Laboratories, clinics and small factories want to move goods between rooms without refitting their buildings. A specialist maker will offer them a compact autonomous mobile robot base through dealers, who add a top module for each customer and do the servicing with ordinary hand tools. The base drives itself on indoor hard floors among people, in both directions, turns on the spot and recharges itself on a floor dock. It is to be assessed to ISO 3691-4.

Some neighbours are given. Top modules fasten with four M8 screws, 250 mm apart along the robot and 300 mm across, and locate on two 6 mm dowels 300 mm apart across. They take 24 V, 48 W through a 19-pole M23 connector. The navigation controller measures 160 x 153 x 46 mm. The dock has two sprung contacts, 52 mm apart across the robot.

| Need | Target or limit |
|---|---|
| Yearly volume | 200 |
| Payload | 100 kg, centred 150 mm above the middle of the deck |
| Top speed | 1.5 m/s |
| Braking distance, loaded, level floor, friction 0.6 | at most 0.7 m from 1.5 m/s |
| Floor | 5% ramps and 5 mm sills, drive never lost |
| Circle swept when turning on the spot | at most 800 mm |
| Width | at most 480 mm |
| Deck height | at most 440 mm |
| Mass without payload | at most 75 kg |
| Height at which people are detected | at most 200 mm |
| Running time on a charge | 8 h |
| Dock contacts | 10 to 20 mm above the floor, 20 A |
| Battery change | one technician, 20 minutes |

---

**What the floor and the load ask**

I assume 60 kg for the base, so 160 kg loaded. A stop at 2 m/s² takes 1.5²/(2 x 2) = 0.56 m and 160 x 2 = 320 N at the floor. At a friction of 0.6, the drive wheels must carry at least 320/0.6 = 533 N. A 5% ramp adds 160 x 9.81 x 0.05 = 78 N.

**Turning inside 800 mm**

A plain 700 x 420 rectangle sweeps 816 mm about its middle. I cut each corner at 33 degrees and round it with R50 and R170, which brings the body's circle to 717 mm. The drive axle must then lie in the middle.

| Choice | Option | Result |
|---|---|---|
| Axle | at one end, 245 from the middle | sweeps about 1.2 m: out |
| | in the middle, casters at both ends | 717 mm: chosen |
| Suspension | six rigid wheels | at the foot of a 5% ramp the drive wheels hang 6 mm clear: out |
| | drive wheels pressed down by springs alone | 533 N of an empty weight of 589 N leaves 56 N for four casters: out |
| | rockers joining drive wheel and front caster | grip grows with payload: chosen |
| Skin | one cover that lifts off | trapped under a top module: out |
| | two halves that slide off endways | chosen |

**Rockers that share the load**

Each rocker turns on a 16 mm pin, 145 mm ahead of the axle and 100 mm behind the front caster's swivel. A coil spring on its tail presses with 8.3 N/mm x 9.5 mm = 79 N, at 223 mm from the pin. The rear casters are sprung too. I estimate 400 N on the drive wheels empty and 650 N loaded, to be confirmed on scales.

At the foot of the ramp the rocker pitches 2.9 degrees and the frame 1.0, so the joint needs 1.9 of its 2 degrees of droop. At the crest, with the loaded frame settled 0.5 degrees aft, it needs 2.4 of 3. Rubber rings on the spring's post end the travel.

The arm is a 24 mm slab of milled 6061. It is flat, so one part serves both sides. An 8 mm steel shoe carries the front caster ahead of it. In reverse the caster's contact lies 90 mm ahead of the first shoe screw: 260 N x 90 mm over 544 mm³ gives 43 MPa, and three times that in a shock, against a yield of 355 MPa.

**Drive**

The wheels are 175 mm across, so 1.5 m/s is 164 rpm, or 2,620 rpm at the motor through 16:1. The motor is rated at 3,000 rpm.

| Case, loaded | Needed at each wheel | Available |
|---|---|---|
| Climbing 5%, with 2% rolling drag | 110 N / 2 x 0.0875 m = 4.8 N m | 9.5 N m rated |
| Front casters up a 5 mm sill | 300 N / 2 x 0.0875 m = 13 N m | 28 N m peak |
| Stop at 2 m/s² on the level | 320 N / 2 x 0.0875 m = 14 N m | 28 N m peak |

The gearhead takes 30 N m and 2.5 kN radially; the wheel puts 325 N on it at rest. With power lost, each 1 N m brake gives 16 N m at the wheel. That is 366 N in all, or 2.3 m/s². No setting softens it, so such a stop on a ramp, or with a load outside the rated limits, has to be worked out before release.

The two gearmotors lie in line and end 8 mm short of the middle. The battery stands above them, from 134 to 309 mm, and its handles end 31 mm below the upper frame. That stack puts the deck at 395 mm.

**Seeing people**

One scanner stands at each end and looks through a slot from 130 to 170 mm above the floor. The slot runs round the whole end, so only the sides join the skin's lower band to the rest. Frame parts therefore stand close behind that band to take a kick. The walls have a waist at scan height to stay out of the beams, and an arch over each drive wheel closes it off from the slots.

**Pieces at 200 a year**

This volume suits cutting, folding, turning and milling. Only the tread needs a mould.

| Pieces | Material | Process and what it asks |
|---|---|---|
| Base, walls, ribs, bridges, guard plate, ledges | S355, 3 to 5 mm | laser, fold, weld; tabs locate them |
| Shells, arches, control and power trays, side panels, light bracket | 5052-H32, 2 or 3 mm | laser, fold, the shells' wide corners rolled; folds with an inside radius of one thickness |
| Upper frame, deck, control plate | 6061-T6, 8 or 3 mm | laser; rebates and pockets milled in the frame |
| Arms, clevises | 6061-T6 | milled; bearing bores in one set-up |
| Spring seats and caps, hubs, catches, lamp housings | 6061-T6 | turned |
| Posts | stainless 303 | bright bar, tapped at both ends |
| Pivot pins | C45 | turned, hardened, ground |
| Caster shoes | S355, 8 mm | laser, drill |
| Scanner brackets, battery tray and strap | S235, 3 or 2 mm | laser, fold |
| Treads | TPU, 92 Shore A | moulded round a knurled rim |
| Charging contacts, their block | copper; acetal | turned; milled |

Motors, gearheads, casters, bushes, buffers, scanners, battery, controllers and switchgear are bought.

**Power and cables**

The battery holds 25.2 V x 70 Ah = 1,764 Wh. Its 98 lithium-ion cells of 5 Ah stand in two layers of seven by seven; they take 154 x 154 x 140 mm of the 230 x 180 x 175 mm case, and 6.9 of its 11 kg. A 24 V, 5 A converter supplies 120 W for about 103 W of electronics and lights, the module's 48 W included. Most power gear hangs behind the rear wall and control gear on a tray before the front one. Cables cross beside the battery through edged 70 x 22 mm windows. Motor leads have slack for the rockers' travel, and their plugs are reached through two hatches in the base plate.

**Assembly and service**

The frame is welded, drilled from below and coated. Rear casters, rockers and springs follow, then scanners, trays, side panels and upper frame. Gearmotors enter from the sides and the battery from above. The shells follow the deck and come before the antennas; the shells' flanges slide under the deck and over its catches, which locks it without visible screws.

To change the battery, a dealer takes out the key and removes four shell screws, both shells, the deck, two plugs and two strap screws. A drive wheel needs the shells off, four arch screws and six wheel screws; the battery stays in. Both jobs take only 3 and 4 mm hex keys.

**Check against the brief**

| Target | Verdict |
|---|---|
| 200 a year | met: one mould, otherwise general machines |
| 100 kg | to be tested |
| 1.5 m/s | met: 2,620 of 3,000 rpm at 24 V; on the level 21 V is enough |
| Braking within 0.7 m | to be tested: 0.56 m worked out, asking an estimated friction of 0.53 forward and 0.48 in reverse |
| 5% ramps, 5 mm sills | travel suffices as drawn, but by only 0.1 degrees of droop: what tolerances and tread wear take of it has to be worked out; to be tested |
| 800 mm circle | met: 717 mm, as the radio antennas are rigid and upright; hinged ones folded flat aft could sweep more than 800 mm |
| Width 480 mm | met as drawn: 426 mm over the screw heads; to be checked with the side edges on |
| Deck 440 mm | met: 395 mm |
| 75 kg | 60 kg estimated; to be weighed |
| Detection height | met: slots at 130 to 170 mm, scan at 142; the loaded frame's 0.5 degrees lift it to about 170 at 3 m |
| 8 h | to be tested: 1,764 Wh / 158 W = 11.2 h worked out with a module drawing 48 W throughout, and 8.9 h once the battery has aged to 80% |
| Dock contacts | met with the load centred: 15 mm empty, about 12 loaded; 52 mm apart. Missed with its centre 100 mm aft: 981 N x 100/365 = 269 N more on rear springs of 90 N/mm lowers them about 2.5 mm, so the block's boss must become 3 mm shorter. The charge diode is rated at 20 A; the pads' heating is to be tested |
| Module and controller interfaces | met as drawn: four M8 at 250 x 300 mm, two 6 mm dowel holes 300 mm apart; 19-pole M23, 48 W / 24 V = 2 A through a 3 A fuse; room for the controller's 160 x 153 x 46 mm |
| Battery in 20 minutes | to be tested; a top module stands in the deck's place and must come off first |
| ISO 3691-4 | missed until each side has its pressure-sensitive edge; the rest is to be tested |

**Trade-offs, and what stays open**

- Beside each drive wheel a triangle about 160 mm deep is hidden from both scanners. The safety assessment must cover turns on the spot. A pressure-sensitive edge along each side must stop the drives at a touch; its give and the turning speed have to be worked out together, and it uses some of the 54 mm left in width. Its leads have to be worked out too: they must part when a shell slides off, and the safety controller has no terminal free for them.
- A full stop down a 5% ramp asks a friction of at least (320 + 78)/604 = 0.66, as a forward stop leaves 320/0.53 = 604 N on the drive wheels. On ramps speed is therefore held to 1 m/s and braking set to 1 m/s², which asks (160 + 78)/604 = 0.39, and the scanners' fields are lengthened to suit.
- The rated load's centre may lie only in an oval that reaches 50 mm fore and aft and 20 mm to either side of the middle, up to 200 mm above the deck. Top modules must locate their load that closely; for any that can't, out to 100 mm fore and aft, 75 mm aside and 250 mm up, speed must be held to 1 m/s, braking set to 1 m/s² and the scanners' fields lengthened; it then stops in 1²/(2 x 1) = 0.5 m. The dealers' instructions must give both sets of limits.
- I estimate that the base draws 110 W. A module drawing a further 48 W throughout makes it 158 W, on which an iron phosphate battery of 1,024 Wh in the same case would last only 6.5 h. Eight hours ask 158 W x 8 h = 1,264 Wh. I chose nickel-manganese-cobalt cells: aged to 80% they still hold 1,411 Wh, which leaves 12% for the error in my estimate. They burn more readily than iron phosphate, so the battery must be one tested to IEC 62619.

I have yet to put the side edges and the contact block's shorter boss into the model that follows. I won't release it until they are in.

design.py (build123d, millimetres) builds the pieces and their assembly, and ends with product, the parts list, where each made piece names the folder of its shop programs. Its other words: bodies: what moves as one, the first standing still; joins: how the copies of a body hold; joints: a tree, each at 0 in the pose drawn; stops: copies that meet at the end of a range; couples: gears, screws, belts and cables; rolls: how it runs on the floor; springs: their two ends; cables: drawn only; order: each copy with the way it comes from, and how far; show: about six seconds of the product at work; along: threaded on before the wire is fixed; bends: pressed aside as the other moves; carries: the load of its use; yearly: how many are made in a year; spec: the ratings, loads, sizes and flows of such a product; drives: what moves each axis; tools: tool points with their payload; unit: two parts of one bought reducer or screw. Part 1 of 4:

FILE: design.py
"""Compact autonomous mobile base: two drive wheels on sprung rockers, four casters, two safety scanners.
The front is at -x, the left side at -y. The floor is z = 0."""

import functools
import math

from build123d import *


# ---------------------------------------------------------------- sizes
# Body
LENGTH, DECK_TOP, SKIRT = 700, 395, 20
WIDTH = 420
SIDE_HALF, CORNER_ANGLE, TIGHT_R, WIDE_R = 255, 33, 50, 170  # each corner: a tight bend, a short flat, a wide bend
SHELL_T, SEAM = 2, 2
SLOT_Z, SLOT_H, SLOT_END, SLOT_R = 150, 40, 113, 11
FLANGE_END, FLANGE_W, RELIEF = 231, 24, 2
FLANGE_LEAD, DECK_LEAD, REBATE_LEAD = 4, 1.5, 3  # bevels that lead the flanges in under the deck
SHELL_SCREW_X, SHELL_SCREW_Z = 127, 55
GUIDE_X, GUIDE_Y, GUIDE_SLOT, GUIDE_LEAD = 16, 198, 5, 3  # pins that hold the flanges in at the seam
GUIDES = [(a * GUIDE_X, b * GUIDE_Y) for a in (-1, 1) for b in (-1, 1)]
CHARGE_PORT, CHARGE_PORT_D = (90, 320), 34  # x, z: a hand charger plugs in through the right side of the rear shell
DECK_T, DECK_GAP = 3, 1
DECK_Z = DECK_TOP - DECK_T
CATCHES = [(a * 205, b * 175) for a in (-1, 1) for b in (-1, 1)]  # buttons under the deck: the shells' flanges slide over their heads and lock it
CATCH_D, CATCH_T, CATCH_NECK_D, CATCH_NECK, CATCH_HOLE = 30, 3, 16, 2.7, 31

# Holes: clearance, and the seats of clinch nuts and standoffs
CLEAR = {3: 3.4, 4: 4.5, 5: 5.5, 6: 6.6, 8: 9}
PITCH = {3: 0.5, 4: 0.7, 5: 0.8, 6: 1, 8: 1.25}
CLINCH = {3: 4.2, 4: 5.4, 5: 6.4, 6: 8.7, 8: 10.5}
STANDOFF = {3: 4.2, 5: 7.1}
SUNK_HEAD = {3: 6.72}  # ISO 10642
DOWEL_D, DOWEL_L = 4, 8  # ISO 8752 spring pins, in drilled holes
TAB_L, TAB_PLAY = 2.5, 0.3

# Upper frame
TOP_T, TOP_INSET, REBATE_Y, REBATE_DEEP = 8, 5, 184, 2.5
TOP_Z = DECK_Z - TOP_T
TOP_SCREW_X, TOP_SCREW_YS, TOP_HOLE, TOP_POCKET_D, TOP_POCKET_DEEP = 160, (-120, 0, 120), 7.5, 14, 3.6  # wide holes take up the scatter of the welded walls
TOP_SCREWS = [(s * TOP_SCREW_X, y) for s in (-1, 1) for y in TOP_SCREW_YS]
MODULE_BOLTS = [(a * 125, b * 150) for a in (-1, 1) for b in (-1, 1)]  # M8 on 300 x 250 for the top module
MODULE_DOWELS, MODULE_DOWEL_D = [(0, -150), (0, 150)], 6
TOP_WINDOWS = [(0, 282, 204), (-243, 116, 224), (202, 36, 264)]  # x, length, width; the battery lifts out through the first

# Welded frame
BASE_Z, BASE_T, BASE_X, BASE_Y = 25, 5, 172, 207
BASE_TOP = BASE_Z + BASE_T
BACKING = 4  # against a kick the tongues back the shells' lower bands at their foot, and the guard plate and the bridges' noses near their top, this far in
TONGUE_Y, TONGUE_END, TONGUE_RIM = 64, LENGTH / 2 - BACKING, 10
WHEEL_GAP_X, WHEEL_GAP_Y, ARM_GAP_X, ARM_GAP_Y = 82, 152, 40, 116
HATCH_X, HATCH_L, HATCH_W = 72, 64, 164  # one before and one behind the motors: a hand reaches all their plugs from below
WALL_X, WALL_T, WAIST_Y, WAIST_R = 142, 3, 160, 12  # the waist keeps the walls out of the scanners' fans
WALL_OUT = WALL_X + WALL_T
FOOT_TOP, SHOULDER_Z, SHOULDER_TOP, SHOULDER_Y, RETURN_X = 118, 190, 368, 186, 113
HEAD_Y, HEAD_X = 176, 175
WALL_TAB_Y, WALL_TAB = 80, 30
WINDOW_W, WINDOW_H, WINDOW_Y, WINDOW_Z = 70, 22, 135, 357  # the harness passes beside the battery
TIE_L, TIE_W, TIE_DROP, TIE_X = 7, 4, 19, -230  # slots for cable ties
RIB_Y, RIB_TOP, RIB_WINDOW, RIB_TAB_X = 98.5, 160, 92, 100
BRIDGE_T, BRIDGE_W, BRIDGE_LEG_END, BRIDGE_LEG_Z, BRIDGE_TAB = 4, 142, 240, 72, 40
BRIDGE_FINGER_Y, KEY_GAP_X0, KEY_GAP_X1, KEY_GAP_Y = 60, 280, 312, 104  # a gap in each nose lets a key reach the scanner's screw
GUARD_Y, GUARD_WING_X, GUARD_TAB_Y = 88, 280, 60
GUARD_WINDOWS = [(-173, 36, 90), (-293, 64, 84)]  # x, length, width: for cables, and for the scanner's cap
NOSE_GAP_W, NOSE_GAP_TOP, CLEVIS_GAP_W, CLEVIS_GAP_TOP = 32, 111, 62, 84  # the rockers reach through the front wall, and their clevises stand in it
LEDGE_T, LEDGE_W, LEDGE_L, LEDGE_TOP, LEDGE_TAB_Y, LEDGE_TAB = 5, 24, 150, 132, 30, 20
LEDGE_SCREW_X, LEDGE_SCREW_Y = 129, 60
PANEL_T, PANEL_HALF, PANEL_SCREW_X, PANEL_SCREW_ZS, PANEL_EDGE = 2, 139, 126, (208, 354), 12

# Casters
CASTER_X, CASTER_Y, CASTER_H, CASTER_D, CASTER_W, TRAIL = 245, 132, 100, 75, 24, 25
CASTER_PLATE, CASTER_PLATE_T, CASTER_HOLES, CASTER_CROWN = 60, 3, 46, 9
BRIDGE_TOP = CASTER_H + BRIDGE_T
LINK_L, LINK_W, LINK_T, LINK_PIN_D, LINK_STOP_D, CASTER_TRAVEL = 50, 10, 2.5, 8, 6, 8  # each rear wheel trails on a link, whose finger presses a spring
LINK_X, LINK_SWING = TRAIL - LINK_L, round(math.degrees(math.asin(CASTER_TRAVEL / LINK_L)), 1)
CUSHION_D, CUSHION_L, CUSHION_Z, CUSHION_SQUEEZE = 20, 22, 66, 0.8
CUSHION_X = LINK_X - LINK_W / 2 + CUSHION_SQUEEZE - CUSHION_L

# Drive wheel
WHEEL_D, TREAD_T, TREAD_R = 175, 19, 2
WHEEL_W, WHEEL_Y = 40, 178
AXLE_Z = WHEEL_D / 2
TREAD_CROWN, TREAD_WALL, TREAD_DRAFT = 8, 4, 1  # the tread's side walls wrap the hub's rim
HUB_D, RIM_D = WHEEL_D - 2 * TREAD_T, WHEEL_D - 2 * TREAD_CROWN
RIM_BORE, WEB_Z, WEB_T = 124, 32, 6
SPIGOT_D, WHEEL_PCD, WHEEL_BOLTS = 40, 63, 6  # wheel flange: 40 H7, six M6 on 63
WHEEL_IN = WHEEL_Y - WHEEL_W / 2

# Wheel arch: it backs both shells at the seam, and its wings shut the wheel off from the scanner slots
ARCH_T, ARCH_Y, ARCH_X = 3, 207, 110
ARCH_WING_Y, ARCH_REACH_Y, ARCH_REACH_Z = 150, 103, 110  # over the rocker the wings reach on to the rib
ARCH_FOOT_X, ARCH_FOOT_W, ARCH_FOOT_END, ARCH_SCREW_Y = 92, 18, 177, 187
ARCH_SCREWS = [(a * ARCH_FOOT_X, b * ARCH_SCREW_Y) for a in (-1, 1) for b in (-1, 1)]

# Gearhead and servo motor (60 flange: 50 spigot, four holes on 70, shaft 14)
RATIO, GEAR_D, GEAR_FLANGE_D, GEAR_FLANGE_T, GEAR_PCD, GEAR_BOLTS, GEAR_BACK = 16, 80, 110, 8, 96, 6, 18
CARRIER_D, GEAR_BEARING_D, GEAR_BEARING_W, GEAR_BEARING_ZS, OUTPUT_T = 50, 65, 7, (11, 23), 11
MOTOR_SQ, MOTOR_SPIGOT, MOTOR_PCD, MOTOR_FLANGE_T, MOTOR_L, SHAFT_D, SHAFT_L = 60, 50, 70, 8, 72, 14, 22
STATOR_D, ROTOR_D, STACK_L, BRAKE_L, ENCODER_L, KEY_W, KEY_L = 54, 30, 44, 26, 20, 5, 14
MOTOR_CORNERS_D, MOTOR_SOCKET_X, MOTOR_SOCKET_Z = 79, 38, -54  # motor and sockets pass through the arm's bore

# Suspension
# On each side a rocker joins the drive wheel to the front caster, and a coil spring presses on its tail. The rear casters are sprung:
# they follow the floor, and as they give, the coil springs hand load to the drive wheels.
# The drive wheels carry 400 N empty and 650 N with 100 kg, under which the frame settles 0.5 degrees aft.
# With that load's centre 150 over the deck's middle, a stop at 2 m/s2 asks a friction of 0.53 forward and 0.48 in reverse, and pitches the frame 0.1 and 1.2 degrees.
# Rated load: its centre lies at most 200 over the deck, in an oval that reaches 50 before and behind the axle and 20 to each side. There a stop either way
# asks at most 0.6, and neither end's casters lift. Out to 100, 75 and 250 high, the ramp is set to 1 m/s2 and the scanners' fields are lengthened to suit.
PIVOT_X, PIVOT_Z, DROOP, BUMP = -145, 60, 2, 3  # degrees: the drive wheel falls and rises
ARM_T, ARM_RING_D, ARM_HUB_D, ARM_BLEND, NOSE_END, NOSE_CHIN_Z, TAIL_END = 24, 112, 32, 10, -190, 80, 90
PIN_D, PIN_PLAY, PIN_L, BUSH_D, BUSH_L, BUSH_FLANGE_D, BUSH_FLANGE_T = 16, 0.03, 60, 18, 12, 24, 1
CLIP_GROOVE_D, CLIP_GROOVE_W, CLIP_T = 12, 1.35, 1.3  # DIN 6799 size 12
CLEVIS_L, CLEVIS_EAR, CLEVIS_FLOOR, CLEVIS_R, END_PLAY = 32, 12, 8, 8.5, 0.4
CLEVIS_GAP = ARM_T + 2 * BUSH_FLANGE_T + END_PLAY
CLEVIS_W, PIN_H = CLEVIS_GAP + 2 * CLEVIS_EAR, PIVOT_Z - BASE_TOP
CLEVIS_SCREWS = [(a * 10, b * 19) for a in (-1, 1) for b in (-1, 1)]
CLEVIS_DOWELS = [(0, -19), (0, 19)]
CLIP_Z = CLEVIS_W / 2 + 0.2
ARM_Y, GEAR_Y = CASTER_Y - ARM_T / 2, CASTER_Y + ARM_T / 2
MOTOR_Y, OUTPUT_Z = GEAR_Y - GEAR_BACK, WHEEL_IN + WEB_Z - GEAR_Y
SPRING_X, SPRING_D, SPRING_WIRE, SPRING_COILS, SPRING_FREE, SPRING_FITTED = 78, 38, 3.5, 4.5, 60, 50.5  # 8.3 N/mm: 79 N at rest, 14 at full droop, 175 at full bump
SPRINGS = [(SPRING_X, s * CASTER_Y) for s in (-1, 1)]
BUFFER_D, BUFFER_H, BUFFER_GRIP, BUMP_GAP = 25, 25, 0.2, 12.5  # rubber rings on the spring's post, under and over the tail, end the travel
SEAT_FOOT, SEAT_FLANGE, SEAT_SPIGOT, SEAT_BORE, SEAT_MOUTH, SEAT_PILOT_D, SEAT_PILOT, SEAT_PLAY = 3, 3, 4, 17, 19, 20, 4, 0.1
SPRING_SPIGOT_D, SPRING_Z = SPRING_D - 2 * SPRING_WIRE - 0.5, CASTER_H + SEAT_FOOT + SEAT_FLANGE
SPRING_POST_D, SPRING_POST_TOP, SPRING_POST_THREAD, SPRING_POST_DRILL = 10, SPRING_Z + SEAT_SPIGOT + BUMP_GAP + BUFFER_H, 15, 19
CAP_SPIGOT, CAP_FLANGE = SPRING_Z + SPRING_FITTED - SPRING_POST_TOP, 3.5
SHOE_T, SHOE_HEEL, SHOE_SCREW_XS, SHOE_THREAD, SHOE_DRILL = 8, -150, (-160, -180), 15, 19
SHOE_DOWELS = [(sum(SHOE_SCREW_XS) / 2, s * 6) for s in (-1, 1)]
BLIND_THREAD, BLIND_DRILL = 13, 17  # blind M6 holes

# Scanners: the rear one upright, the front one upside down
SCAN_X, SCAN_Z, SCANNER_Z, SCANNER_W, SCANNER_H = 290, 142, 33, 104, 88
OPTICS_H, OPTICS_D0, OPTICS_D1, SCANNER_PLUG_X, SCANNER_PLUG_Y, SCANNER_PLUG_Z = 36, 76, 96, 213, 50, 127
SCANNER_COVER_T, SCANNER_COVER_SCREW, M12_THREAD, M12_PLUG_D, M12_PLUG_L = 4, 39, 8, 15, 34  # M12 plugs, IEC 61076-2-101
CHEEK_T, CHEEK_MID, CHEEK_H, CHEEK_END, CHEEK_FOOT = 3, 79, 70, 303, 28
CHEEK_PIVOT, CHEEK_CLAMP, TILT_SLOT = (295, 106), (252, 68), 4  # the lower screw sits in a slot, to level the scan
CHEEK_SCREWS = [(a * 38, CHEEK_MID + b * 25) for a in (-1, 1) for b in (-1, 1)]
POST_X, POST_Y, POST_D, POST_THREAD = 229, 80, 6, 8

# Battery
BATTERY_L, BATTERY_W, BATTERY_H, BATTERY_PLAY = 230, 180, 175, 1
CRADLE_FLARE, CRADLE_FLARE_ANGLE = 12, 20
TRAY_T, CRADLE_HALF, CRADLE_LIP, STRAP_W, PAD_T, PAD_FITTED, PAD_L, PAD_X = 2, 139, 22, 30, 4, 2.8, 30, 95
BATTERY_Z = LEDGE_TOP + TRAY_T
BATTERY_TOP = BATTERY_Z + BATTERY_H
HANDLE_Y, HANDLE_L, HANDLE_H, HANDLE_BAR = 36, 130, 44, 12
PLUG_Y, PLUG_L, PLUG_W, PLUG_H, PLUG_NOSE, PLUG_WALL, PLUG_BARB, PLUG_POLE = 70, 32, 36, 18, 15, 3, 0.5, 8
BMS_SOCKET, BMS_SOCKET_H = (-85, -70), 8

# Charging contacts and floor light
BLOCK_X, BLOCK_L, BLOCK_W, BLOCK_T, BLOCK_BOSS_L, BLOCK_BOSS_W, BLOCK_BOSS_H, BLOCK_R, BLOCK_SCREW_Y = 188, 44, 116, 8, 36, 88, 10, 8, 52
CONTACT_Y, CONTACT_D, CONTACT_FACE_D, CONTACT_T, CONTACT_STUD, CONTACT_THREAD = 26, 32, 20, 5, 32, 17  # the faces stand 5 below the skirt
CONTACT_PIN_X, THIN_NUT = 7.5, 3  # a spring pin keeps each pad from turning; its lug is clamped between two nuts, not on the plastic
LUG_T, LUG_REACH, SLEEVE_D = 1.5, 24, 6
LIGHT_X, LIGHT_L, LIGHT_W, LIGHT_Z, LIGHT_FOOT, LIGHT_SCREW_X, LIGHT_SCREW_Y = -298, 90, 22, 50, 30, -280, 30
BASE_THREADS = [p for s in (-1, 1) for p in ((BLOCK_X, s * BLOCK_SCREW_Y), (LIGHT_SCREW_X, s * LIGHT_SCREW_Y))]

# Side lamps
LAMP_Z, LAMP_D, LAMP_NOTCH, LENS_PROUD = 340, 38, 41, 1
LAMP_L, LAMP_BORE, LAMP_FLOOR, LAMP_HOLE, LAMP_SCREW_X, LAMP_BOARD_D = 18, 34, 6, 13, 11.5, 33
LAMP_GROMMET_D, PRY_W, PRY_DEEP = 12, 6, 1.2  # a blade in a notch of the rim lifts the lens
LAMP_Y = SHOULDER_Y + PANEL_T
LENS_H, LENS_SPIGOT, LENS_WALL, LENS_HOLLOW, LENS_PLAY = WIDTH / 2 + LENS_PROUD - LAMP_Y - LAMP_L, 5, 2, 28, 0.2
LENS_RING_BORE, LENS_CORD, LENS_GROOVE_D, LENS_GROOVE_W = 31.5, 1.5, 31.6, 2  # an O-ring, squeezed 20%, holds the lens
BOARD_T = 1.6
PANEL_PORT = (-CHARGE_PORT[0], CHARGE_PORT[1] - LAMP_Z)

# Control plate and what stands on it
PLATE_X0, PLATE_X1, PLATE_Y, PLATE_R = 232, 336, 95, 4
PLATE_SCREWS = [(x, s * 87) for x in (241, 329) for s in (-1, 1)]
DISPLAY_X, DISPLAY_L, DISPLAY_W, DISPLAY_H, DISPLAY_BODY = 288, 92, 112, 3, (82, 88, 24)
DISPLAY_STUDS = [(a * 32, b * 51) for a in (-1, 1) for b in (-1, 1)]
DISPLAY_SOCKETS = [(-12, s * 20) for s in (-1, 1)]
CONTROL_Y = 76
STOP_AT, KEY_AT, RESET_AT, ANTENNA_X = (272, -CONTROL_Y), (280, CONTROL_Y), (298, -CONTROL_Y), 316
RELEASE_AT = (301, CONTROL_Y)  # the brakes' release
SWITCH_D, SWITCH_L, RESET_D, RESET_L, SMA_D, PANEL_PLAY = 16, 34, 12, 24, 6.35, 0.3  # 16 and 12 mm panel controls, RP-SMA sockets
FLAT, SMA_FLAT = 1, 0.5  # flats keep them from turning
STOP_D, STOP_H, STOP_COLLAR, STOP_TRAVEL = 24, 11, 2.5, 2
BEZEL_D, BEZEL_H, BOW_D, EYE_D, EYE_OFFSET, KEY_T, BLADE_W, BLADE_L = 19, 5, 22, 7, 5, 2, 7, 43
BOW_Z, RING_D, RING_WIRE, RING_TILT = 419, 18, 1.2, 35
SPARE_KEY_ON_RING, SPARE_KEY_DROOP = 200, 20  # degrees: the spare key hangs on the ring, its tip on the deck
ANTENNA_D, ANTENNA_L = 10, 110
SMA_COLLAR = 1

# Trays and their gear
SHELF_Z, SHELF_Y, SHELF_CORNER, SHELF_END, SHELF_NOSE, SHELF_LIP_Y, SHELF_LIP = 272, 182, 280, 328, 118, 150, 28
SHELF_TOP = SHELF_Z + TRAY_T
SHELF_SCREWS = [(y, 288) for y in (-120, 0, 120)]
NAV_X, NAV_L, NAV_W, NAV_H, NAV_SOCKET_H = -242, 160, 153, 46, 8  # ANT lite+
NAV_SCREWS = [(a * 68, b * 64) for a in (-1, 1) for b in (-1, 1)]
NAV_SOCKETS = {"safety": (-10, -55), "bus": (-10, -30), "network": (-45, -40), "supply": (-45, 30), "outputs": (-10, 40), "battery": (-10, -5), "module": (-10, 62)}
BOARD_AT, BOARD_L, BOARD_W, BOARD_LIFT = (-214, 132), 116, 80, 8
BOARD_SCREWS = [(a * 53, b * 35) for a in (-1, 1) for b in (-1, 1)]
BOARD_SOCKETS = {name: (-40 + 16 * k, y) for y, row in (
    (-31, ("control", "navigation", "safety", "switch", "radio", "display")),
    (31, ("floor light", "module", "left lamp", "right lamp", None, "supply"))) for k, name in enumerate(row) if name}
MODULE_SOCKET, M23_HOLE, M23_TAIL, M23_D, M23_FLANGE, M23_THREAD, M23_PLUG_L = (126, 318), 20, 20, 23, 6, 12, 22  # M23 x 1 circular connectors
POWER_LIFT, POWER_Y, POWER_Z0, POWER_Z1, POWER_LIP = 12, 180, 186, 343, 16
POWER_X = WALL_X + POWER_LIFT
POWER_FACE = POWER_X + TRAY_T
POWER_SCREWS = [(s * 168, z) for s in (-1, 1) for z in (215, 330)]
ROW_Z, DRIVE_Y, DRIVE_L, RADIO_L, UNIT_W, UNIT_H, UNIT_EAR, UNIT_BASE, UNIT_SOCKET_H = 220, 90, 96, 76, 56, 32, 10, 3, 6
BAY_Y, BAY_Z, CHOPPER_L, PRECHARGE_L = 134, 250, 96, 76  # chopper and precharge unit stand beside the battery; the rear wall is their heat sink
RAIL_W, RAIL_H, RAIL_T, RAIL_BACK, RAIL_CATCH = 35, 7.5, 1, 27, 0.6  # EN 60715 top-hat rail
POWER_RAIL_Z, POWER_RAIL_L, CONTROL_RAIL_AT, CONTROL_RAIL_L = 298, 340, (-219, -133), 130
MODULAR_H, MODULAR_SHOULDER, MODULAR_NOSE, TERMINAL_Y, TERMINAL_PITCH, TERMINAL_H = 90, 44, 58, 33, 9, 3
POWER_GEAR = [("end", 6), ("converter", 52), ("converter fuse", 18), ("minus", 45), ("plus", 27), ("drives", 36), ("main", 36), ("charge", 32), ("fuse", 27),
              ("key fuse", 18), ("brakes", 27), ("far end", 6)]
CONTROL_GEAR = [("end", 6), ("module", 18), ("switch", 27), ("safety", 72), ("far end", 6)]

# ---------------------------------------------------------------- helpers
UP, DOWN, FORE, AFT, LEFT, RIGHT = (0, 0, 1), (0, 0, -1), (-1, 0, 0), (1, 0, 0), (0, -1, 0), (0, 1, 0)
BOTH = (-1, 1)
STANDING = (Align.CENTER, Align.CENTER, Align.MIN)


def aim(point, way):
    """A place whose z points that way."""
    return Plane(point, z_dir=way).location


def ring_of(pcd, count, start=0):
    return [(pcd / 2 * math.cos(a), pcd / 2 * math.sin(a)) for a in (math.radians(start + 360 * k / count) for k in range(count))]


def square_of(side):
    return [(a * side / 2, b * side / 2) for a in BOTH for b in BOTH]


def outline(points, radius=0, plane=Plane.XY):
    """A polygon with rounded corners."""
    with BuildSketch(plane) as shape:
        Polygon(*points, align=None)
        if radius:
            fillet(shape.vertices(), radius)
    return shape.sketch


def mirrored(half):
    """A closed outline from its half on the +y side."""
    return [(x, -y) for x, y in half] + half[::-1]


def section(points):
    """The half section (r, z) of a round piece."""
    return outline(points, plane=Plane.XZ)


def folded(points, t, plane):
    """The section of a folded sheet about its mid-line; the inside radius is one thickness."""
    with BuildSketch(plane) as strip:
        with BuildLine():
            FilletPolyline(*points, radius=1.5 * t)
        trace(line_width=t)
    return strip.sketch


def plan(inset):
    """The body's outline seen from above, drawn in by inset."""
    end_half = WIDTH / 2 - (LENGTH / 2 - SIDE_HALF) * math.tan(math.radians(CORNER_ANGLE))
    half = [(-LENGTH / 2, end_half), (-SIDE_HALF, WIDTH / 2), (SIDE_HALF, WIDTH / 2), (LENGTH / 2, end_half)]
    with BuildSketch() as shape:
        Polygon(*mirrored(half), align=None)
        fillet([v for v in shape.vertices() if abs(v.X) < SIDE_HALF + 1], TIGHT_R)
        fillet([v for v in shape.vertices() if abs(v.X) > LENGTH / 2 - 0.01], WIDE_R)
        if inset:
            offset(amount=-inset)
    return shape.sketch


def block(x0, x1, y0, y1, z0, z1, mode=Mode.ADD):
    with Locations(((x0 + x1) / 2, (y0 + y1) / 2, (z0 + z1) / 2)):
        Box(abs(x1 - x0), abs(y1 - y0), abs(z1 - z0), mode=mode)


def boss(places, d, height, mode=Mode.ADD):
    with Locations(*places):
        Cylinder(d / 2, height, align=STANDING, mode=mode)


def holes(plane, points, d, depth=LENGTH):
    with Locations(plane), Locations(*points):
        Hole(d / 2, depth)


def blind_threads(plane, points, d, thread=BLIND_THREAD, drilled=BLIND_DRILL):
    holes(plane, points, d, thread)
    holes(plane, points, d - PITCH[d], drilled)


def sunk_holes(plane, points, d):
    with Locations(plane), Locations(*points):
        CounterSinkHole(CLEAR[d] / 2, SUNK_HEAD[d] / 2, counter_sink_angle=90)


def pierce(sketch):
    """Cuts a sketch right through the piece."""
    extrude(sketch, amount=LENGTH, both=True, mode=Mode.SUBTRACT)


def windows(plane, points, length, width, radius=0):
    with BuildSketch(plane) as shape:
        with Locations(*points):
            if radius >= min(length, width) / 2:
                SlotOverall(max(length, width), min(length, width), rotation=90 * (width > length))
            elif radius:
                RectangleRounded(length, width, radius)
            else:
                Rectangle(length, width)
    return shape.sketch


def keyed(plane, points, d, flat):
    """Panel holes with a flat on their +x side."""
    with BuildSketch(plane) as shape:
        with Locations(*points):
            Circle((d + PANEL_PLAY) / 2)
            with Locations(((d + PANEL_PLAY) / 2 - flat, 0)):
                Rectangle(2 * flat, d, align=(Align.MIN, Align.CENTER), mode=Mode.SUBTRACT)
    return shape.sketch


# ---------------------------------------------------------------- skin
def make_shell():
    """Half of the body, from the seam round the +x end."""
    side, bend_z = WIDTH / 2 - SHELL_T / 2, DECK_Z - 2 * SHELL_T
    with BuildPart() as shell:
        with BuildSketch(Plane.XY.offset(SKIRT)):
            add(plan(0))
            add(plan(SHELL_T), mode=Mode.SUBTRACT)
            with Locations((SEAM / 2, 0)):
                Rectangle(LENGTH, LENGTH, align=(Align.MAX, Align.CENTER), mode=Mode.SUBTRACT)
        extrude(amount=DECK_TOP - SKIRT)
        # Inward flanges that slide under the deck, each ending at a bend relief
        block(0, FLANGE_END + RELIEF, -WIDTH, WIDTH, bend_z - SHELL_T / 2, DECK_TOP, Mode.SUBTRACT)
        for s in BOTH:
            path = [(s * side, bend_z - SHELL_T), (s * side, DECK_Z - SHELL_T / 2), (s * (WIDTH / 2 - FLANGE_W), DECK_Z - SHELL_T / 2)]
            extrude(folded(path, SHELL_T, Plane.YZ.offset(SEAM / 2)), amount=FLANGE_END - SEAM / 2, dir=AFT)
        pierce(windows(Plane.XY, [(0, s * GUIDE_Y) for s in BOTH], 2 * (GUIDE_X + DOWEL_D), GUIDE_SLOT, GUIDE_SLOT / 2))
        for s in BOTH:
            mouth = GUIDE_SLOT / 2 + GUIDE_LEAD
            pierce(outline([(SEAM / 2, s * GUIDE_Y - mouth), (SEAM / 2 + 2 * mouth, s * GUIDE_Y), (SEAM / 2, s * GUIDE_Y + mouth)]))
            tip = WIDTH / 2 - FLANGE_W
            pierce(outline([(SEAM / 2, s * tip), (SEAM / 2 + FLANGE_LEAD, s * tip), (SEAM / 2, s * (tip + FLANGE_LEAD))]))
        pierce(windows(Plane.XZ, [(SLOT_END + LENGTH / 2, SLOT_Z)], LENGTH, SLOT_H, SLOT_R))
        holes(Plane.XZ, [(0, LAMP_Z)], LAMP_NOTCH)
        holes(Plane.XZ, [(SHELL_SCREW_X, SHELL_SCREW_Z)], CLEAR[6])  # M5, with room to even out the seam
    return shell.part


def make_rear_shell():
    """The same half, with the port for a hand charger."""
    with BuildPart() as shell:
        add(make_shell())
        holes(Plane.XZ.offset(-WIDTH / 2), [CHARGE_PORT], CHARGE_PORT_D, 2 * SHELL_T)
    return shell.part


def make_deck():
    with BuildPart() as deck:
        extrude(plan(SHELL_T + DECK_GAP), amount=DECK_T)
        chamfer(deck.edges().group_by(Axis.Z)[0], DECK_LEAD)
        pierce(windows(Plane.XY, [((PLATE_X0 + PLATE_X1) / 2, 0)], PLATE_X1 - PLATE_X0 + 2 * DECK_GAP, 2 * (PLATE_Y + DECK_GAP), PLATE_R + DECK_GAP))
    return deck.part


def make_deck_catch():
    """Its neck is bonded to the deck; its head locates in the upper frame."""
    neck, head, foot = CATCH_NECK_D / 2, CATCH_D / 2, CATCH_NECK + CATCH_T
    with BuildPart() as catch:
        revolve(section([(0, 0), (neck, 0), (neck, CATCH_NECK), (head, CATCH_NECK), (head, foot - 1), (head - 1, foot), (0, foot)]), Axis.Z)
    return catch.part


def make_control_plate():
    with BuildPart() as plate:
        extrude(windows(Plane.XY, [((PLATE_X0 + PLATE_X1) / 2, 0)], PLATE_X1 - PLATE_X0, 2 * PLATE_Y, PLATE_R), amount=DECK_T)
        pierce(windows(Plane.XY, [(DISPLAY_X, 0)], DISPLAY_BODY[0] + 1, DISPLAY_BODY[1] + 1, 2))
        holes(Plane.XY, [(DISPLAY_X + x, y) for x, y in DISPLAY_STUDS], CLEAR[3])
        pierce(keyed(Plane.XY, [STOP_AT, KEY_AT], SWITCH_D, FLAT))
        holes(Plane.XY, [RESET_AT, RELEASE_AT], RESET_D + PANEL_PLAY)
        pierce(keyed(Plane.XY, [(ANTENNA_X, s * CONTROL_Y) for s in BOTH], SMA_D, SMA_FLAT))
        sunk_holes(Plane.XY.offset(DECK_T), PLATE_SCREWS, 3)
    return plate.part


def make_lamp_housing():
    r = LAMP_D / 2
    with BuildPart() as housing:
        revolve(section([(LAMP_HOLE / 2, 0), (r - 0.5, 0), (r, 0.5), (r, LAMP_L), (LAMP_BORE / 2 + 0.4, LAMP_L), (LAMP_BORE / 2, LAMP_L - 0.4),
                         (LAMP_BORE / 2, LAMP_FLOOR), (LAMP_HOLE / 2, LAMP_FLOOR)]), Axis.Z)
        holes(Plane.XY, [(s * LAMP_SCREW_X, 0) for s in BOTH], CLEAR[3])
        block(-PRY_W / 2, PRY_W / 2, -LAMP_D, LAMP_D, LAMP_L - PRY_DEEP, LAMP_L, Mode.SUBTRACT)
    return housing.part


def make_lamp_lens():
    r, spigot = LAMP_D / 2, (LAMP_BORE - LENS_PLAY) / 2
    hollow, groove, land = LENS_HOLLOW / 2, LENS_GROOVE_D / 2, (LENS_SPIGOT - LENS_GROOVE_W) / 2
    with BuildPart() as lens:
        revolve(section([(hollow, -LENS_SPIGOT), (spigot - 0.4, -LENS_SPIGOT), (spigot, 0.4 - LENS_SPIGOT), (spigot, land - LENS_SPIGOT), (groove, land - LENS_SPIGOT),
                         (groove, -land), (spigot, -land), (spigot, 0), (r, 0), (r, LENS_H - LENS_PROUD),
                         (r - LENS_PROUD, LENS_H), (0, LENS_H), (0, LENS_H - LENS_WALL), (hollow, LENS_H - LENS_WALL)]), Axis.Z)
    return lens.part


def make_lamp_board():
    with BuildPart() as board:
        Cylinder(LAMP_BOARD_D / 2, BOARD_T, align=STANDING)
        holes(Plane.XY, [(s * LAMP_SCREW_X, 0) for s in BOTH], 3.2)
    return board.part


# ---------------------------------------------------------------- frame
def rebate_mouths():
    """A place on each of the upper frame's corner flats, level with its top: x runs along the edge, and s times y points outward."""
    return [(turn * Pos(SIDE_HALF, s * WIDTH / 2, TOP_T) * Rot(0, 0, -s * CORNER_ANGLE) * Pos(0, -s * TOP_INSET, 0), s) for turn in ENDS for s in BOTH]


def make_upper_frame():
    """Carries the deck, or a top module in its place."""
    bevel = REBATE_DEEP + REBATE_LEAD
    with BuildPart() as frame:
        extrude(plan(TOP_INSET), amount=TOP_T)
        for x, length, width in TOP_WINDOWS:
            pierce(windows(Plane.XY, [(x, 0)], length, width, 12))
        pierce(outline(mirrored([(242, 58), (256, 58), (256, 89), (323, 89), (323, 58), (333, 58)]), 3))  # under the controls
        for s in BOTH:  # rebates for the shells' flanges
            block(-LENGTH, LENGTH, s * REBATE_Y, s * WIDTH, TOP_T - REBATE_DEEP, TOP_T, Mode.SUBTRACT)
        for mouth, s in rebate_mouths():
            wedge = outline([(-s * bevel, 0), (s, 0), (s, -bevel - 1)], plane=Plane(mouth * Plane.YZ.location))
            extrude(wedge, amount=WIDE_R / 2, both=True, mode=Mode.SUBTRACT)
        holes(Plane.XY, TOP_SCREWS, TOP_HOLE)
        holes(Plane.XY.offset(TOP_T), TOP_SCREWS, TOP_POCKET_D, TOP_POCKET_DEEP)
        holes(Plane.XY, CATCHES, CATCH_HOLE)
        holes(Plane.XY, MODULE_BOLTS, CLINCH[8])
        holes(Plane.XY, MODULE_DOWELS, MODULE_DOWEL_D)
        holes(Plane.XY, PLATE_SCREWS, 3)
        holes(Plane.XY, GUIDES, DOWEL_D)
    return frame.part


def under_clevises(points):
    return [(PIVOT_X + x, s * CASTER_Y + y) for s in BOTH for x, y in points]


def make_base_plate():
    half = [(-TONGUE_END, TONGUE_Y), (-BASE_X, TONGUE_Y), (-BASE_X, BASE_Y), (-WHEEL_GAP_X, BASE_Y), (-WHEEL_GAP_X, WHEEL_GAP_Y),
            (-ARM_GAP_X, WHEEL_GAP_Y), (-ARM_GAP_X, ARM_GAP_Y)]
    half += [(-x, y) for x, y in half[::-1]]
    light_end = TONGUE_RIM - TONGUE_END
    with BuildPart() as base:
        extrude(outline(mirrored(half), 4), amount=BASE_T, dir=UP)
        pierce(windows(Plane.XY, [(a * (WALL_X + WALL_T / 2), b * WALL_TAB_Y) for a in BOTH for b in BOTH], WALL_T + 2 * TAB_PLAY, WALL_TAB + 2 * TAB_PLAY))
        pierce(windows(Plane.XY, [(a * RIB_TAB_X, b * RIB_Y) for a in BOTH for b in BOTH], WALL_TAB + 2 * TAB_PLAY, WALL_T + 2 * TAB_PLAY))
        pierce(windows(Plane.XY, [(s * HATCH_X, 0) for s in BOTH], HATCH_L, HATCH_W, 12))
        pierce(windows(Plane.XY, [((light_end + LIGHT_X) / 2, 0)], LIGHT_X - light_end, 2 * (TONGUE_Y - TONGUE_RIM), 4))
        pierce(windows(Plane.XY, [(TIE_X, s * TIE_L) for s in BOTH], TIE_L, TIE_W, TIE_W))
        pierce(windows(Plane.XY, [(BLOCK_X, 0)], BLOCK_BOSS_L + 1, BLOCK_BOSS_W + 1, BLOCK_R))
        holes(Plane.XY, under_clevises(CLEVIS_SCREWS) + SPRINGS + ARCH_SCREWS, CLEAR[6])
        holes(Plane.XY, under_clevises(CLEVIS_DOWELS), DOWEL_D)
        holes(Plane.XY, BASE_THREADS, 4)
    return base.part


def cross_wall():
    """What both walls share, drawn at +x: returns for the shell and the side panels, a head flange for the upper frame."""
    t, mid, foot_y = WALL_T, WALL_X + WALL_T / 2, WIDTH / 2 - SHELL_T
    face = Plane.YZ.offset(WALL_X)
    with BuildPart() as wall:
        for y, z0, z1 in ((foot_y, BASE_TOP, FOOT_TOP), (SHOULDER_Y, SHOULDER_Z, SHOULDER_TOP)):
            path = mirrored([(RETURN_X, y - t / 2), (mid, y - t / 2)])
            extrude(folded(path, t, Plane.XY.offset(z0)), amount=z1 - z0, dir=UP)
        block(WALL_X, WALL_OUT, -WAIST_Y, WAIST_Y, FOOT_TOP, SHOULDER_Z)
        fillet([e for e in wall.edges().filter_by(Axis.X) if abs(abs(e.center().Y) - WAIST_Y) < 0.01], WAIST_R)
        extrude(folded([(mid, SHOULDER_TOP), (mid, TOP_Z - t / 2), (HEAD_X, TOP_Z - t / 2)], t, Plane.XZ), amount=HEAD_Y, both=True)
        for s in BOTH:
            block(WALL_X, WALL_OUT, s * WALL_TAB_Y - WALL_TAB / 2, s * WALL_TAB_Y + WALL_TAB / 2, BASE_Z + 1, BASE_TOP)
        pierce(windows(face, [(s * LEDGE_TAB_Y, LEDGE_TOP - LEDGE_T / 2) for s in BOTH], LEDGE_TAB + 2 * TAB_PLAY, LEDGE_T + 2 * TAB_PLAY))
        pierce(windows(face, [(s * WINDOW_Y, WINDOW_Z) for s in BOTH], WINDOW_W, WINDOW_H, WINDOW_H / 2))
        pierce(windows(face, [(s * (WINDOW_Y - WINDOW_H), WINDOW_Z - TIE_DROP) for s in BOTH], TIE_L, TIE_W, TIE_W))
        pierce(windows(face, [(0, CHEEK_MID)], WINDOW_W, WINDOW_H, WINDOW_H / 2))
        pierce(windows(face, [(s * WINDOW_W / 4, CHEEK_MID - TIE_DROP) for s in BOTH], TIE_L, TIE_W, TIE_W))
        holes(Plane.XZ, [(SHELL_SCREW_X, SHELL_SCREW_Z)] + [(PANEL_SCREW_X, z) for z in PANEL_SCREW_ZS], CLINCH[5])
        holes(Plane.XY, [(TOP_SCREW_X, y) for y in TOP_SCREW_YS], CLINCH[6])
    return wall.part


def make_front_wall():
    gap = [(0, CLEVIS_GAP_W / 2), (CLEVIS_GAP_TOP, CLEVIS_GAP_W / 2), (CLEVIS_GAP_TOP, NOSE_GAP_W / 2), (NOSE_GAP_TOP, NOSE_GAP_W / 2)]
    with BuildPart() as wall:
        add(cross_wall())
        pierce(windows(Plane.YZ, [(s * GUARD_TAB_Y, CASTER_H + BRIDGE_T / 2) for s in BOTH], WALL_TAB + 2 * TAB_PLAY, BRIDGE_T + 2 * TAB_PLAY))
        for s in BOTH:
            pierce(outline([(s * CASTER_Y + y, z) for z, y in mirrored(gap)], 4, Plane.YZ))
        holes(Plane.YZ, [(y, 2 * SCAN_Z - z) for y, z in CHEEK_SCREWS] + SHELF_SCREWS, CLEAR[5])
        pierce(keyed(Plane((0, -MODULE_SOCKET[0], MODULE_SOCKET[1]), x_dir=UP, z_dir=AFT), [(0, 0)], M23_HOLE, FLAT))
    return wall.part


def make_rear_wall():
    with BuildPart() as wall:
        add(cross_wall())
        pierce(windows(Plane.YZ, [(s * CASTER_Y, CASTER_H + BRIDGE_T / 2) for s in BOTH], BRIDGE_TAB + 2 * TAB_PLAY, BRIDGE_T + 2 * TAB_PLAY))
        holes(Plane.YZ, CHEEK_SCREWS, CLEAR[5])
        holes(Plane.YZ, POWER_SCREWS, STANDOFF[5])
        holes(Plane.YZ, BAY_FIXINGS, CLINCH[4])
    return wall.part


def make_frame_rib():
    """Stands between the walls and takes the thrust of the caster bridges; a motor passes through it."""
    with BuildPart() as rib:
        block(-WALL_X, WALL_X, BASE_TOP, RIB_TOP, -WALL_T / 2, WALL_T / 2)
        for s in BOTH:
            block(s * RIB_TAB_X - WALL_TAB / 2, s * RIB_TAB_X + WALL_TAB / 2, BASE_Z + 1, BASE_TOP, -WALL_T / 2, WALL_T / 2)
        pierce(windows(Plane.XY, [(0, AXLE_Z)], RIB_WINDOW, RIB_WINDOW, 12))
    return rib.part


def make_right_caster_bridge():
    """A channel that stands on the base plate against the rear wall; its nose backs the shell beside the scanner."""
    t, side, flat_half = BRIDGE_T, BRIDGE_W / 2 - BRIDGE_T / 2, BRIDGE_W / 2 - 2.5 * BRIDGE_T
    path = [(CASTER_Y - side, BASE_TOP), (CASTER_Y - side, BRIDGE_TOP - t / 2), (CASTER_Y + side, BRIDGE_TOP - t / 2), (CASTER_Y + side, BASE_TOP)]
    inner, outer = CASTER_Y - flat_half, CASTER_Y + flat_half
    with BuildPart() as bridge:
        extrude(folded(path, t, Plane.YZ.offset(WALL_OUT)), amount=BRIDGE_LEG_END - WALL_OUT, dir=AFT)
        pierce(outline([(BASE_X - 4, BASE_TOP), (BRIDGE_LEG_END, BASE_TOP), (BRIDGE_LEG_END, BRIDGE_LEG_Z)], plane=Plane.XZ))
        with BuildSketch(Plane.XY.offset(CASTER_H)) as nose:
            Polygon((BRIDGE_LEG_END, inner), (KEY_GAP_X0, inner), (KEY_GAP_X0, KEY_GAP_Y), (KEY_GAP_X1, KEY_GAP_Y), (KEY_GAP_X1, BRIDGE_FINGER_Y),
                    (LENGTH / 2, BRIDGE_FINGER_Y), (LENGTH / 2, outer), (BRIDGE_LEG_END, outer), align=None)
            add(plan(BACKING), mode=Mode.INTERSECT)
            fillet([v for v in nose.vertices() if v.X > BRIDGE_LEG_END + 1 and v.Y < KEY_GAP_Y + 1], 4)
        extrude(amount=t)
        block(WALL_OUT - TAB_L, WALL_OUT, CASTER_Y - BRIDGE_TAB / 2, CASTER_Y + BRIDGE_TAB / 2, CASTER_H, BRIDGE_TOP)
        holes(Plane.XY, [(CASTER_X + x, CASTER_Y + y) for x, y in square_of(CASTER_HOLES)], CLEAR[6])
    return bridge.part


def make_left_caster_bridge():
    with BuildPart() as bridge:
        add(make_right_caster_bridge())
        mirror(about=Plane.XZ, mode=Mode.REPLACE)
    return bridge.part


def make_guard_plate():
    """Reaches from the front wall between the rockers, carries the tray's posts, and backs the shell round its nose."""
    half = [(-LENGTH / 2, WIDTH / 2), (-GUARD_WING_X, WIDTH / 2), (-GUARD_WING_X, GUARD_Y), (-WALL_OUT, GUARD_Y)]
    with BuildPart() as guard:
        with BuildSketch() as shape:
            Polygon(*mirrored(half), align=None)
            add(plan(BACKING), mode=Mode.INTERSECT)
            fillet([v for v in shape.vertices() if abs(v.X + GUARD_WING_X) < 0.01], 4)
        extrude(amount=BRIDGE_T, dir=UP)
        for s in BOTH:
            block(-WALL_OUT, TAB_L - WALL_OUT, s * GUARD_TAB_Y - WALL_TAB / 2, s * GUARD_TAB_Y + WALL_TAB / 2, 0, BRIDGE_T)
        for x, length, width in GUARD_WINDOWS:
            pierce(windows(Plane.XY, [(x, 0)], length, width, 10))
        holes(Plane.XY, POSTS, CLEAR[3])
    return guard.part


def make_battery_ledge():
    with BuildPart() as ledge:
        block(-LEDGE_W, 0, -LEDGE_L / 2, LEDGE_L / 2, -LEDGE_T, 0)
        fillet(ledge.edges().filter_by(Axis.Z).group_by(Axis.X)[0], 4)
        for s in BOTH:
            block(0, TAB_L, s * LEDGE_TAB_Y - LEDGE_TAB / 2, s * LEDGE_TAB_Y + LEDGE_TAB / 2, -LEDGE_T, 0)
        holes(Plane.XY, [(LEDGE_SCREW_X - WALL_X, k * LEDGE_SCREW_Y) for k in (-1, 0, 1)], 5)
    return ledge.part


def make_side_panel():
    """Braces the walls against each other and carries a lamp, whose middle is its origin. The right one takes the charge socket."""
    ys = [z - LAMP_Z for z in PANEL_SCREW_ZS]
    with BuildPart() as panel:
        extrude(windows(Plane.XY, [(0, sum(ys) / 2)], 2 * PANEL_HALF, ys[1] - ys[0] + 2 * PANEL_EDGE, 6), amount=PANEL_T)
        holes(Plane.XY, [(s * PANEL_SCREW_X, y) for s in BOTH for y in ys], CLEAR[6])
        holes(Plane.XY, [(s * LAMP_SCREW_X, 0) for s in BOTH], CLINCH[3])
        holes(Plane.XY, [(0, 0)], LAMP_GROMMET_D)
        pierce(keyed(Plane.XY, [PANEL_PORT], M23_HOLE, FLAT))
    return panel.part


def make_wheel_arch():
    """Drawn on the right. Its feet stand on the base plate, and its ears lie under the side panel's lower screws."""
    t, face, wing, ear = ARCH_T, ARCH_Y - ARCH_T / 2, ARCH_X - ARCH_T / 2, LAMP_Y + ARCH_T / 2
    bottom, ear_z = BASE_TOP + 2 * t, PANEL_SCREW_ZS[0]
    bands = (([(wing, ARCH_WING_Y)], bottom, ARCH_REACH_Z), ([(wing, ARCH_REACH_Y)], ARCH_REACH_Z, SHOULDER_Z),
             ([(wing, ear + 1.5 * t)], SHOULDER_Z, ear_z - PANEL_EDGE), ([(PANEL_HALF, ear), (wing, ear)], ear_z - PANEL_EDGE, ear_z + PANEL_EDGE))
    with BuildPart() as arch:
        for ends, z0, z1 in bands:
            half = ends + [(wing, face)]
            extrude(folded(half + [(-x, y) for x, y in half[::-1]], t, Plane.XY.offset(z0)), amount=z1 - z0, dir=UP)
        for s in BOTH:
            foot = [(face, bottom + t), (face, BASE_TOP + t / 2), (ARCH_FOOT_END, BASE_TOP + t / 2)]
            extrude(folded(foot, t, Plane.YZ.offset(s * ARCH_FOOT_X)), amount=ARCH_FOOT_W / 2, both=True)
        holes(Plane.XY, [(s * ARCH_FOOT_X, ARCH_SCREW_Y) for s in BOTH], CLINCH[5])
        holes(Plane.XZ, [(s * PANEL_SCREW_X, ear_z) for s in BOTH], CLEAR[6])  # M5, with room for the scatter of the welded walls
    return arch.part


def make_battery_tray():
    """Its flared lips lead the battery in."""
    t, side, flare = TRAY_T, BATTERY_W / 2 + BATTERY_PLAY + TRAY_T / 2, math.radians(CRADLE_FLARE_ANGLE)
    lip = [(side, t / 2), (side, CRADLE_LIP), (side + CRADLE_FLARE * math.sin(flare), CRADLE_LIP + CRADLE_FLARE * math.cos(flare))]
    with BuildPart() as tray:
        extrude(folded([(-y, z) for y, z in lip[::-1]] + lip, t, Plane.YZ), amount=CRADLE_HALF, both=True)
        holes(Plane.XY, [(s * LEDGE_SCREW_X, k * LEDGE_SCREW_Y) for s in BOTH for k in (-1, 0, 1)], CLEAR[6])
    return tray.part

def make_battery_strap():
    t, leg, top = TRAY_T, BATTERY_L / 2 + BATTERY_PLAY + TRAY_T / 2, BATTERY_H + PAD_FITTED + TRAY_T / 2
    path = [(-CRADLE_HALF, t / 2), (-leg, t / 2), (-leg, top), (leg, top), (leg, t / 2), (CRADLE_HALF, t / 2)]
    with BuildPart() as strap:
        extrude(folded(path, t, Plane.XZ), amount=STRAP_W / 2, both=True)
        holes(Plane.XY, [(s * LEDGE_SCREW_X, 0) for s in BOTH], CLEAR[6])
    return strap.part


def make_battery_pad():
    """One near each leg of the strap, where that is stiff."""
    with BuildPart() as pad:
        extrude(windows(Plane.XY, [(0, 0)], PAD_L, STRAP_W - 2, 3), amount=PAD_T)
    return pad.part


def make_scanner_bracket():
    """One cheek. It is symmetric about its middle height, and is turned over for the other side."""
    t, side = CHEEK_T, SCANNER_W / 2 + CHEEK_T / 2
    (pivot_x, pivot_z), (clamp_x, clamp_z) = ((x, z - CHEEK_MID) for x, z in (CHEEK_PIVOT, CHEEK_CLAMP))
    with BuildPart() as bracket:
        extrude(folded([(CHEEK_END, side), (WALL_OUT + t / 2, side), (WALL_OUT + t / 2, CHEEK_FOOT)], t, Plane.XY), amount=CHEEK_H / 2, both=True)
        fillet(bracket.edges().filter_by(Axis.Y).group_by(Axis.X)[-1], 5)
        pierce(windows(Plane.YZ, [(0, 0)], WINDOW_W + 7, WINDOW_H + 7, WINDOW_H))
        holes(Plane.YZ, [(y, z - CHEEK_MID) for y, z in CHEEK_SCREWS], CLINCH[5])
        holes(Plane.XZ, [(pivot_x, s * pivot_z) for s in BOTH], CLEAR[5])
        with BuildSketch(Plane.XZ) as tilt:
            for s in BOTH:
                with Locations((clamp_x, s * clamp_z)):
                    SlotCenterToCenter(TILT_SLOT, CLEAR[5], rotation=90 + s * math.degrees(math.atan2(pivot_z - clamp_z, pivot_x - clamp_x)))
        pierce(tilt.sketch)
    return bracket.part


def rail_screws(length):
    return [s * (length / 2 - 15) for s in BOTH]


def make_control_tray():
    t, mid, root = TRAY_T, -WALL_OUT - TRAY_T / 2, -WALL_OUT - 3 * TRAY_T
    half = [(root, SHELF_Y), (-SHELF_CORNER, SHELF_Y), (-SHELF_END, SHELF_NOSE)]
    with BuildPart() as tray:
        extrude(outline(mirrored(half), 5), amount=t, dir=UP)
        extrude(folded([(root - t, t / 2), (mid, t / 2), (mid, SHELF_LIP)], t, Plane.XZ), amount=SHELF_LIP_Y, both=True)
        holes(Plane.YZ, [(y, z - SHELF_Z) for y, z in SHELF_SCREWS], CLINCH[5])
        holes(Plane.XY, [(NAV_X + x, y) for x, y in NAV_SCREWS], CLEAR[4])
        holes(Plane.XY, [(-POST_X, s * POST_Y) for s in BOTH], CLEAR[3])
        holes(Plane.XY, [(BOARD_AT[0] + x, BOARD_AT[1] + y) for x, y in BOARD_SCREWS], STANDOFF[3])
        holes(Plane.XY, [(CONTROL_RAIL_AT[0] + x, CONTROL_RAIL_AT[1]) for x in rail_screws(CONTROL_RAIL_L)], CLINCH[4])
    return tray.part


def unit_screws(length):
    return [(a * (length - UNIT_EAR) / 2, b * (UNIT_W / 2 - 8)) for a in BOTH for b in BOTH]


POWER_FIXINGS = [(y + a, ROW_Z + b) for y, length in ((-DRIVE_Y, DRIVE_L), (0, RADIO_L), (DRIVE_Y, DRIVE_L)) for a, b in unit_screws(length)]
POWER_RAIL_FIXINGS = [(y, POWER_RAIL_Z) for y in rail_screws(POWER_RAIL_L)]
BAY_FIXINGS = [(y + b, BAY_Z + a) for y, length in ((-BAY_Y, PRECHARGE_L), (BAY_Y, CHOPPER_L)) for a, b in unit_screws(length)]


def make_power_tray():
    """Stands off the rear wall; it is the servo drives' heat sink."""
    t = TRAY_T
    with BuildPart() as tray:
        path = mirrored([(POWER_LIP, POWER_Y - t / 2), (t / 2, POWER_Y - t / 2)])
        extrude(folded(path, t, Plane.XY.offset(POWER_Z0)), amount=POWER_Z1 - POWER_Z0, dir=UP)
        holes(Plane.YZ, POWER_SCREWS, CLEAR[5])
        holes(Plane.YZ, POWER_FIXINGS + POWER_RAIL_FIXINGS, CLINCH[4])
    return tray.part


def make_tray_post():
    length = SHELF_Z - BRIDGE_TOP
    with BuildPart() as post:
        Cylinder(POST_D / 2, length, align=STANDING)
        chamfer(post.edges().filter_by(GeomType.CIRCLE), 0.3)
        for z in (0, length):
            blind_threads(Plane.XY.offset(z), [(0, 0)], 3, POST_THREAD, POST_THREAD + 3)
    return post.part


def make_light_bracket():
    t, mid = TRAY_T, LIGHT_X + TRAY_T / 2
    with BuildPart() as bracket:
        extrude(folded([(LIGHT_X + LIGHT_FOOT, t / 2), (mid, t / 2), (mid, LIGHT_FOOT)], t, Plane.XZ), amount=LIGHT_L / 2, both=True)
        holes(Plane.XY, [(LIGHT_SCREW_X, s * LIGHT_SCREW_Y) for s in BOTH], CLEAR[4])
        holes(Plane.YZ, [(s * LIGHT_SCREW_Y, LIGHT_Z - BASE_TOP) for s in BOTH], CLEAR[4])
        holes(Plane.YZ, [(0, LIGHT_Z - BASE_TOP)], 11)
    return bracket.part


def make_contact_block():
    with BuildPart() as insulator:
        extrude(windows(Plane.XY, [(0, 0)], BLOCK_L, BLOCK_W, 4), amount=BLOCK_T)
        extrude(windows(Plane.XY, [(0, 0)], BLOCK_BOSS_L, BLOCK_BOSS_W, BLOCK_R), amount=-BLOCK_BOSS_H)
        holes(Plane.XY, [(0, s * CONTACT_Y) for s in BOTH], CLEAR[6])
        holes(Plane.XY, [(0, s * BLOCK_SCREW_Y) for s in BOTH], SLEEVE_D)
        holes(Plane.XY, [(CONTACT_PIN_X, s * CONTACT_Y) for s in BOTH], DOWEL_D)
    return insulator.part


def make_charging_contact():
    """A pad on an M6 stud. The dock's sprung contact passes under the skirt, and rides down the cone."""
    r = CONTACT_D / 2
    with BuildPart() as contact:
        revolve(section([(0, -CONTACT_T), (CONTACT_FACE_D / 2, -CONTACT_T), (r, -1), (r, 0), (3, 0), (3, CONTACT_STUD - 0.7), (2.3, CONTACT_STUD), (0, CONTACT_STUD)]), Axis.Z)
        holes(Plane.XY, [(CONTACT_PIN_X, 0)], DOWEL_D)
    return contact.part


# ---------------------------------------------------------------- drive and suspension
def rim_section():
    """The knurled rim that stands in the tread."""
    r, rim, z0, z1 = HUB_D / 2, RIM_D / 2, TREAD_WALL, WHEEL_W - TREAD_WALL
    return [(r, z0), (rim - 1, z0), (rim, z0 + 1), (rim, z1 - 1), (rim - 1, z1), (r, z1)]


def make_wheel_hub():
    r, rim, bore, web = HUB_D / 2, RIM_BORE / 2, SPIGOT_D / 2, WEB_Z + WEB_T
    with BuildPart() as hub:
        revolve(section([(rim + 1, 0), (r, 0), *rim_section(), (r, WHEEL_W), (rim + 1, WHEEL_W), (rim, WHEEL_W - 1), (rim, web), (bore + 0.5, web), (bore, web - 0.5),
                         (bore, WEB_Z + 0.8), (bore + 0.8, WEB_Z), (rim, WEB_Z), (rim, 1)]), Axis.Z)
        holes(Plane.XY, ring_of(WHEEL_PCD, WHEEL_BOLTS), CLEAR[6])
    return hub.part


def make_tread():
    """Thermoplastic polyurethane of 92 Shore A, moulded round the hub and slightly crowned."""
    r, edge = WHEEL_D / 2, WHEEL_D / 2 - WHEEL_W / 2 * math.tan(math.radians(TREAD_DRAFT))
    with BuildPart() as tread:
        with BuildSketch(Plane.XZ) as shape:
            Polygon((HUB_D / 2, 0), (edge, 0), (r, WHEEL_W / 2), (edge, WHEEL_W), (HUB_D / 2, WHEEL_W), *rim_section()[::-1], align=None)
            fillet(shape.vertices().group_by(Axis.X)[-2], TREAD_R)
        revolve(axis=Axis.Z)
    return tread.part


def arm_underside(x):
    """It rises aft: at full droop it lies flat on the lower buffer."""
    return x, BASE_TOP + BUFFER_H + (x - PIVOT_X) * math.tan(math.radians(DROOP))


def make_suspension_arm():
    """A rocker: the gearhead sits in its ring, the caster's shoe on its nose and the spring on its tail. Its y is the height over the floor; either face takes the gearhead."""
    beam = [(NOSE_END, CASTER_H), (NOSE_END, NOSE_CHIN_Z), *(arm_underside(x) for x in (PIVOT_X, TAIL_END)), (TAIL_END, CASTER_H)]
    axle, pivot, top = (0, AXLE_Z), (PIVOT_X, PIVOT_Z), Plane((0, CASTER_H, ARM_T / 2), x_dir=AFT, z_dir=RIGHT)
    with BuildPart() as arm:
        with BuildSketch() as shape:
            Polygon(*beam, align=None)
            for centre, d in ((axle, ARM_RING_D), (pivot, ARM_HUB_D)):
                with Locations(centre):
                    Circle(d / 2)
            fillet([v for v in shape.vertices() if NOSE_END + 1 < v.X < ARM_RING_D / 2 - 0.1], ARM_BLEND)
            fillet([v for v in shape.vertices() if not NOSE_END + 1 < v.X < TAIL_END - 1], 1.5)
        extrude(amount=ARM_T)
        holes(Plane.XY, [axle], GEAR_D)
        holes(Plane.XY, [pivot], BUSH_D)
        chamfer([e for e in arm.edges().filter_by(GeomType.CIRCLE) if round(2 * e.radius) in (GEAR_D, BUSH_D)], 0.5)
        holes(Plane.XY, [(x, AXLE_Z + y) for x, y in ring_of(GEAR_PCD, GEAR_BOLTS)], 5)
        blind_threads(top, [(x, 0) for x in SHOE_SCREW_XS], 8, SHOE_THREAD, SHOE_DRILL)
        holes(top, SHOE_DOWELS, DOWEL_D, DOWEL_L / 2)
        holes(top, [(SPRING_X, 0)], SEAT_BORE)
        holes(top, [(SPRING_X, 0)], SEAT_PILOT_D, SEAT_PILOT + 0.5)
    return arm.part


def make_spring_seat():
    """Its pilot sits in the rocker's tail; its bore widens upward, and clears the post with the buffer squeezed."""
    bore, pilot, spigot, top = SEAT_BORE / 2, (SEAT_PILOT_D - SEAT_PLAY) / 2, SPRING_SPIGOT_D / 2, SEAT_FOOT + SEAT_FLANGE
    with BuildPart() as seat:
        revolve(section([(bore, -SEAT_PILOT), (pilot - 0.5, -SEAT_PILOT), (pilot, 0.5 - SEAT_PILOT), (pilot, 0), (ARM_T / 2, 0), (ARM_T / 2, SEAT_FOOT), (SPRING_D / 2, SEAT_FOOT),
                         (SPRING_D / 2, top), (spigot, top), (spigot, top + SEAT_SPIGOT), (SEAT_MOUTH / 2, top + SEAT_SPIGOT)]), Axis.Z)
    return seat.part


def make_spring_cap():
    bore, spigot, top = CLEAR[6] / 2, SPRING_SPIGOT_D / 2, CAP_SPIGOT + CAP_FLANGE
    with BuildPart() as cap:
        revolve(section([(bore, 0), (spigot - 1, 0), (spigot, 1), (spigot, CAP_SPIGOT), (SPRING_D / 2, CAP_SPIGOT), (SPRING_D / 2, top), (bore, top)]), Axis.Z)
    return cap.part


def make_spring_post():
    """Passes through the rocker's tail, and ties the spring's cap to the base plate."""
    length = SPRING_POST_TOP - BASE_TOP
    with BuildPart() as post:
        Cylinder(SPRING_POST_D / 2, length, align=STANDING)
        chamfer(post.edges().filter_by(GeomType.CIRCLE), 0.5)
        for z in (0, length):
            blind_threads(Plane.XY.offset(z), [(0, 0)], 6, SPRING_POST_THREAD, SPRING_POST_DRILL)
    return post.part


def make_rocker_spring():
    return tube(SPRING_D, SPRING_D - 2 * SPRING_WIRE, SPRING_FITTED)
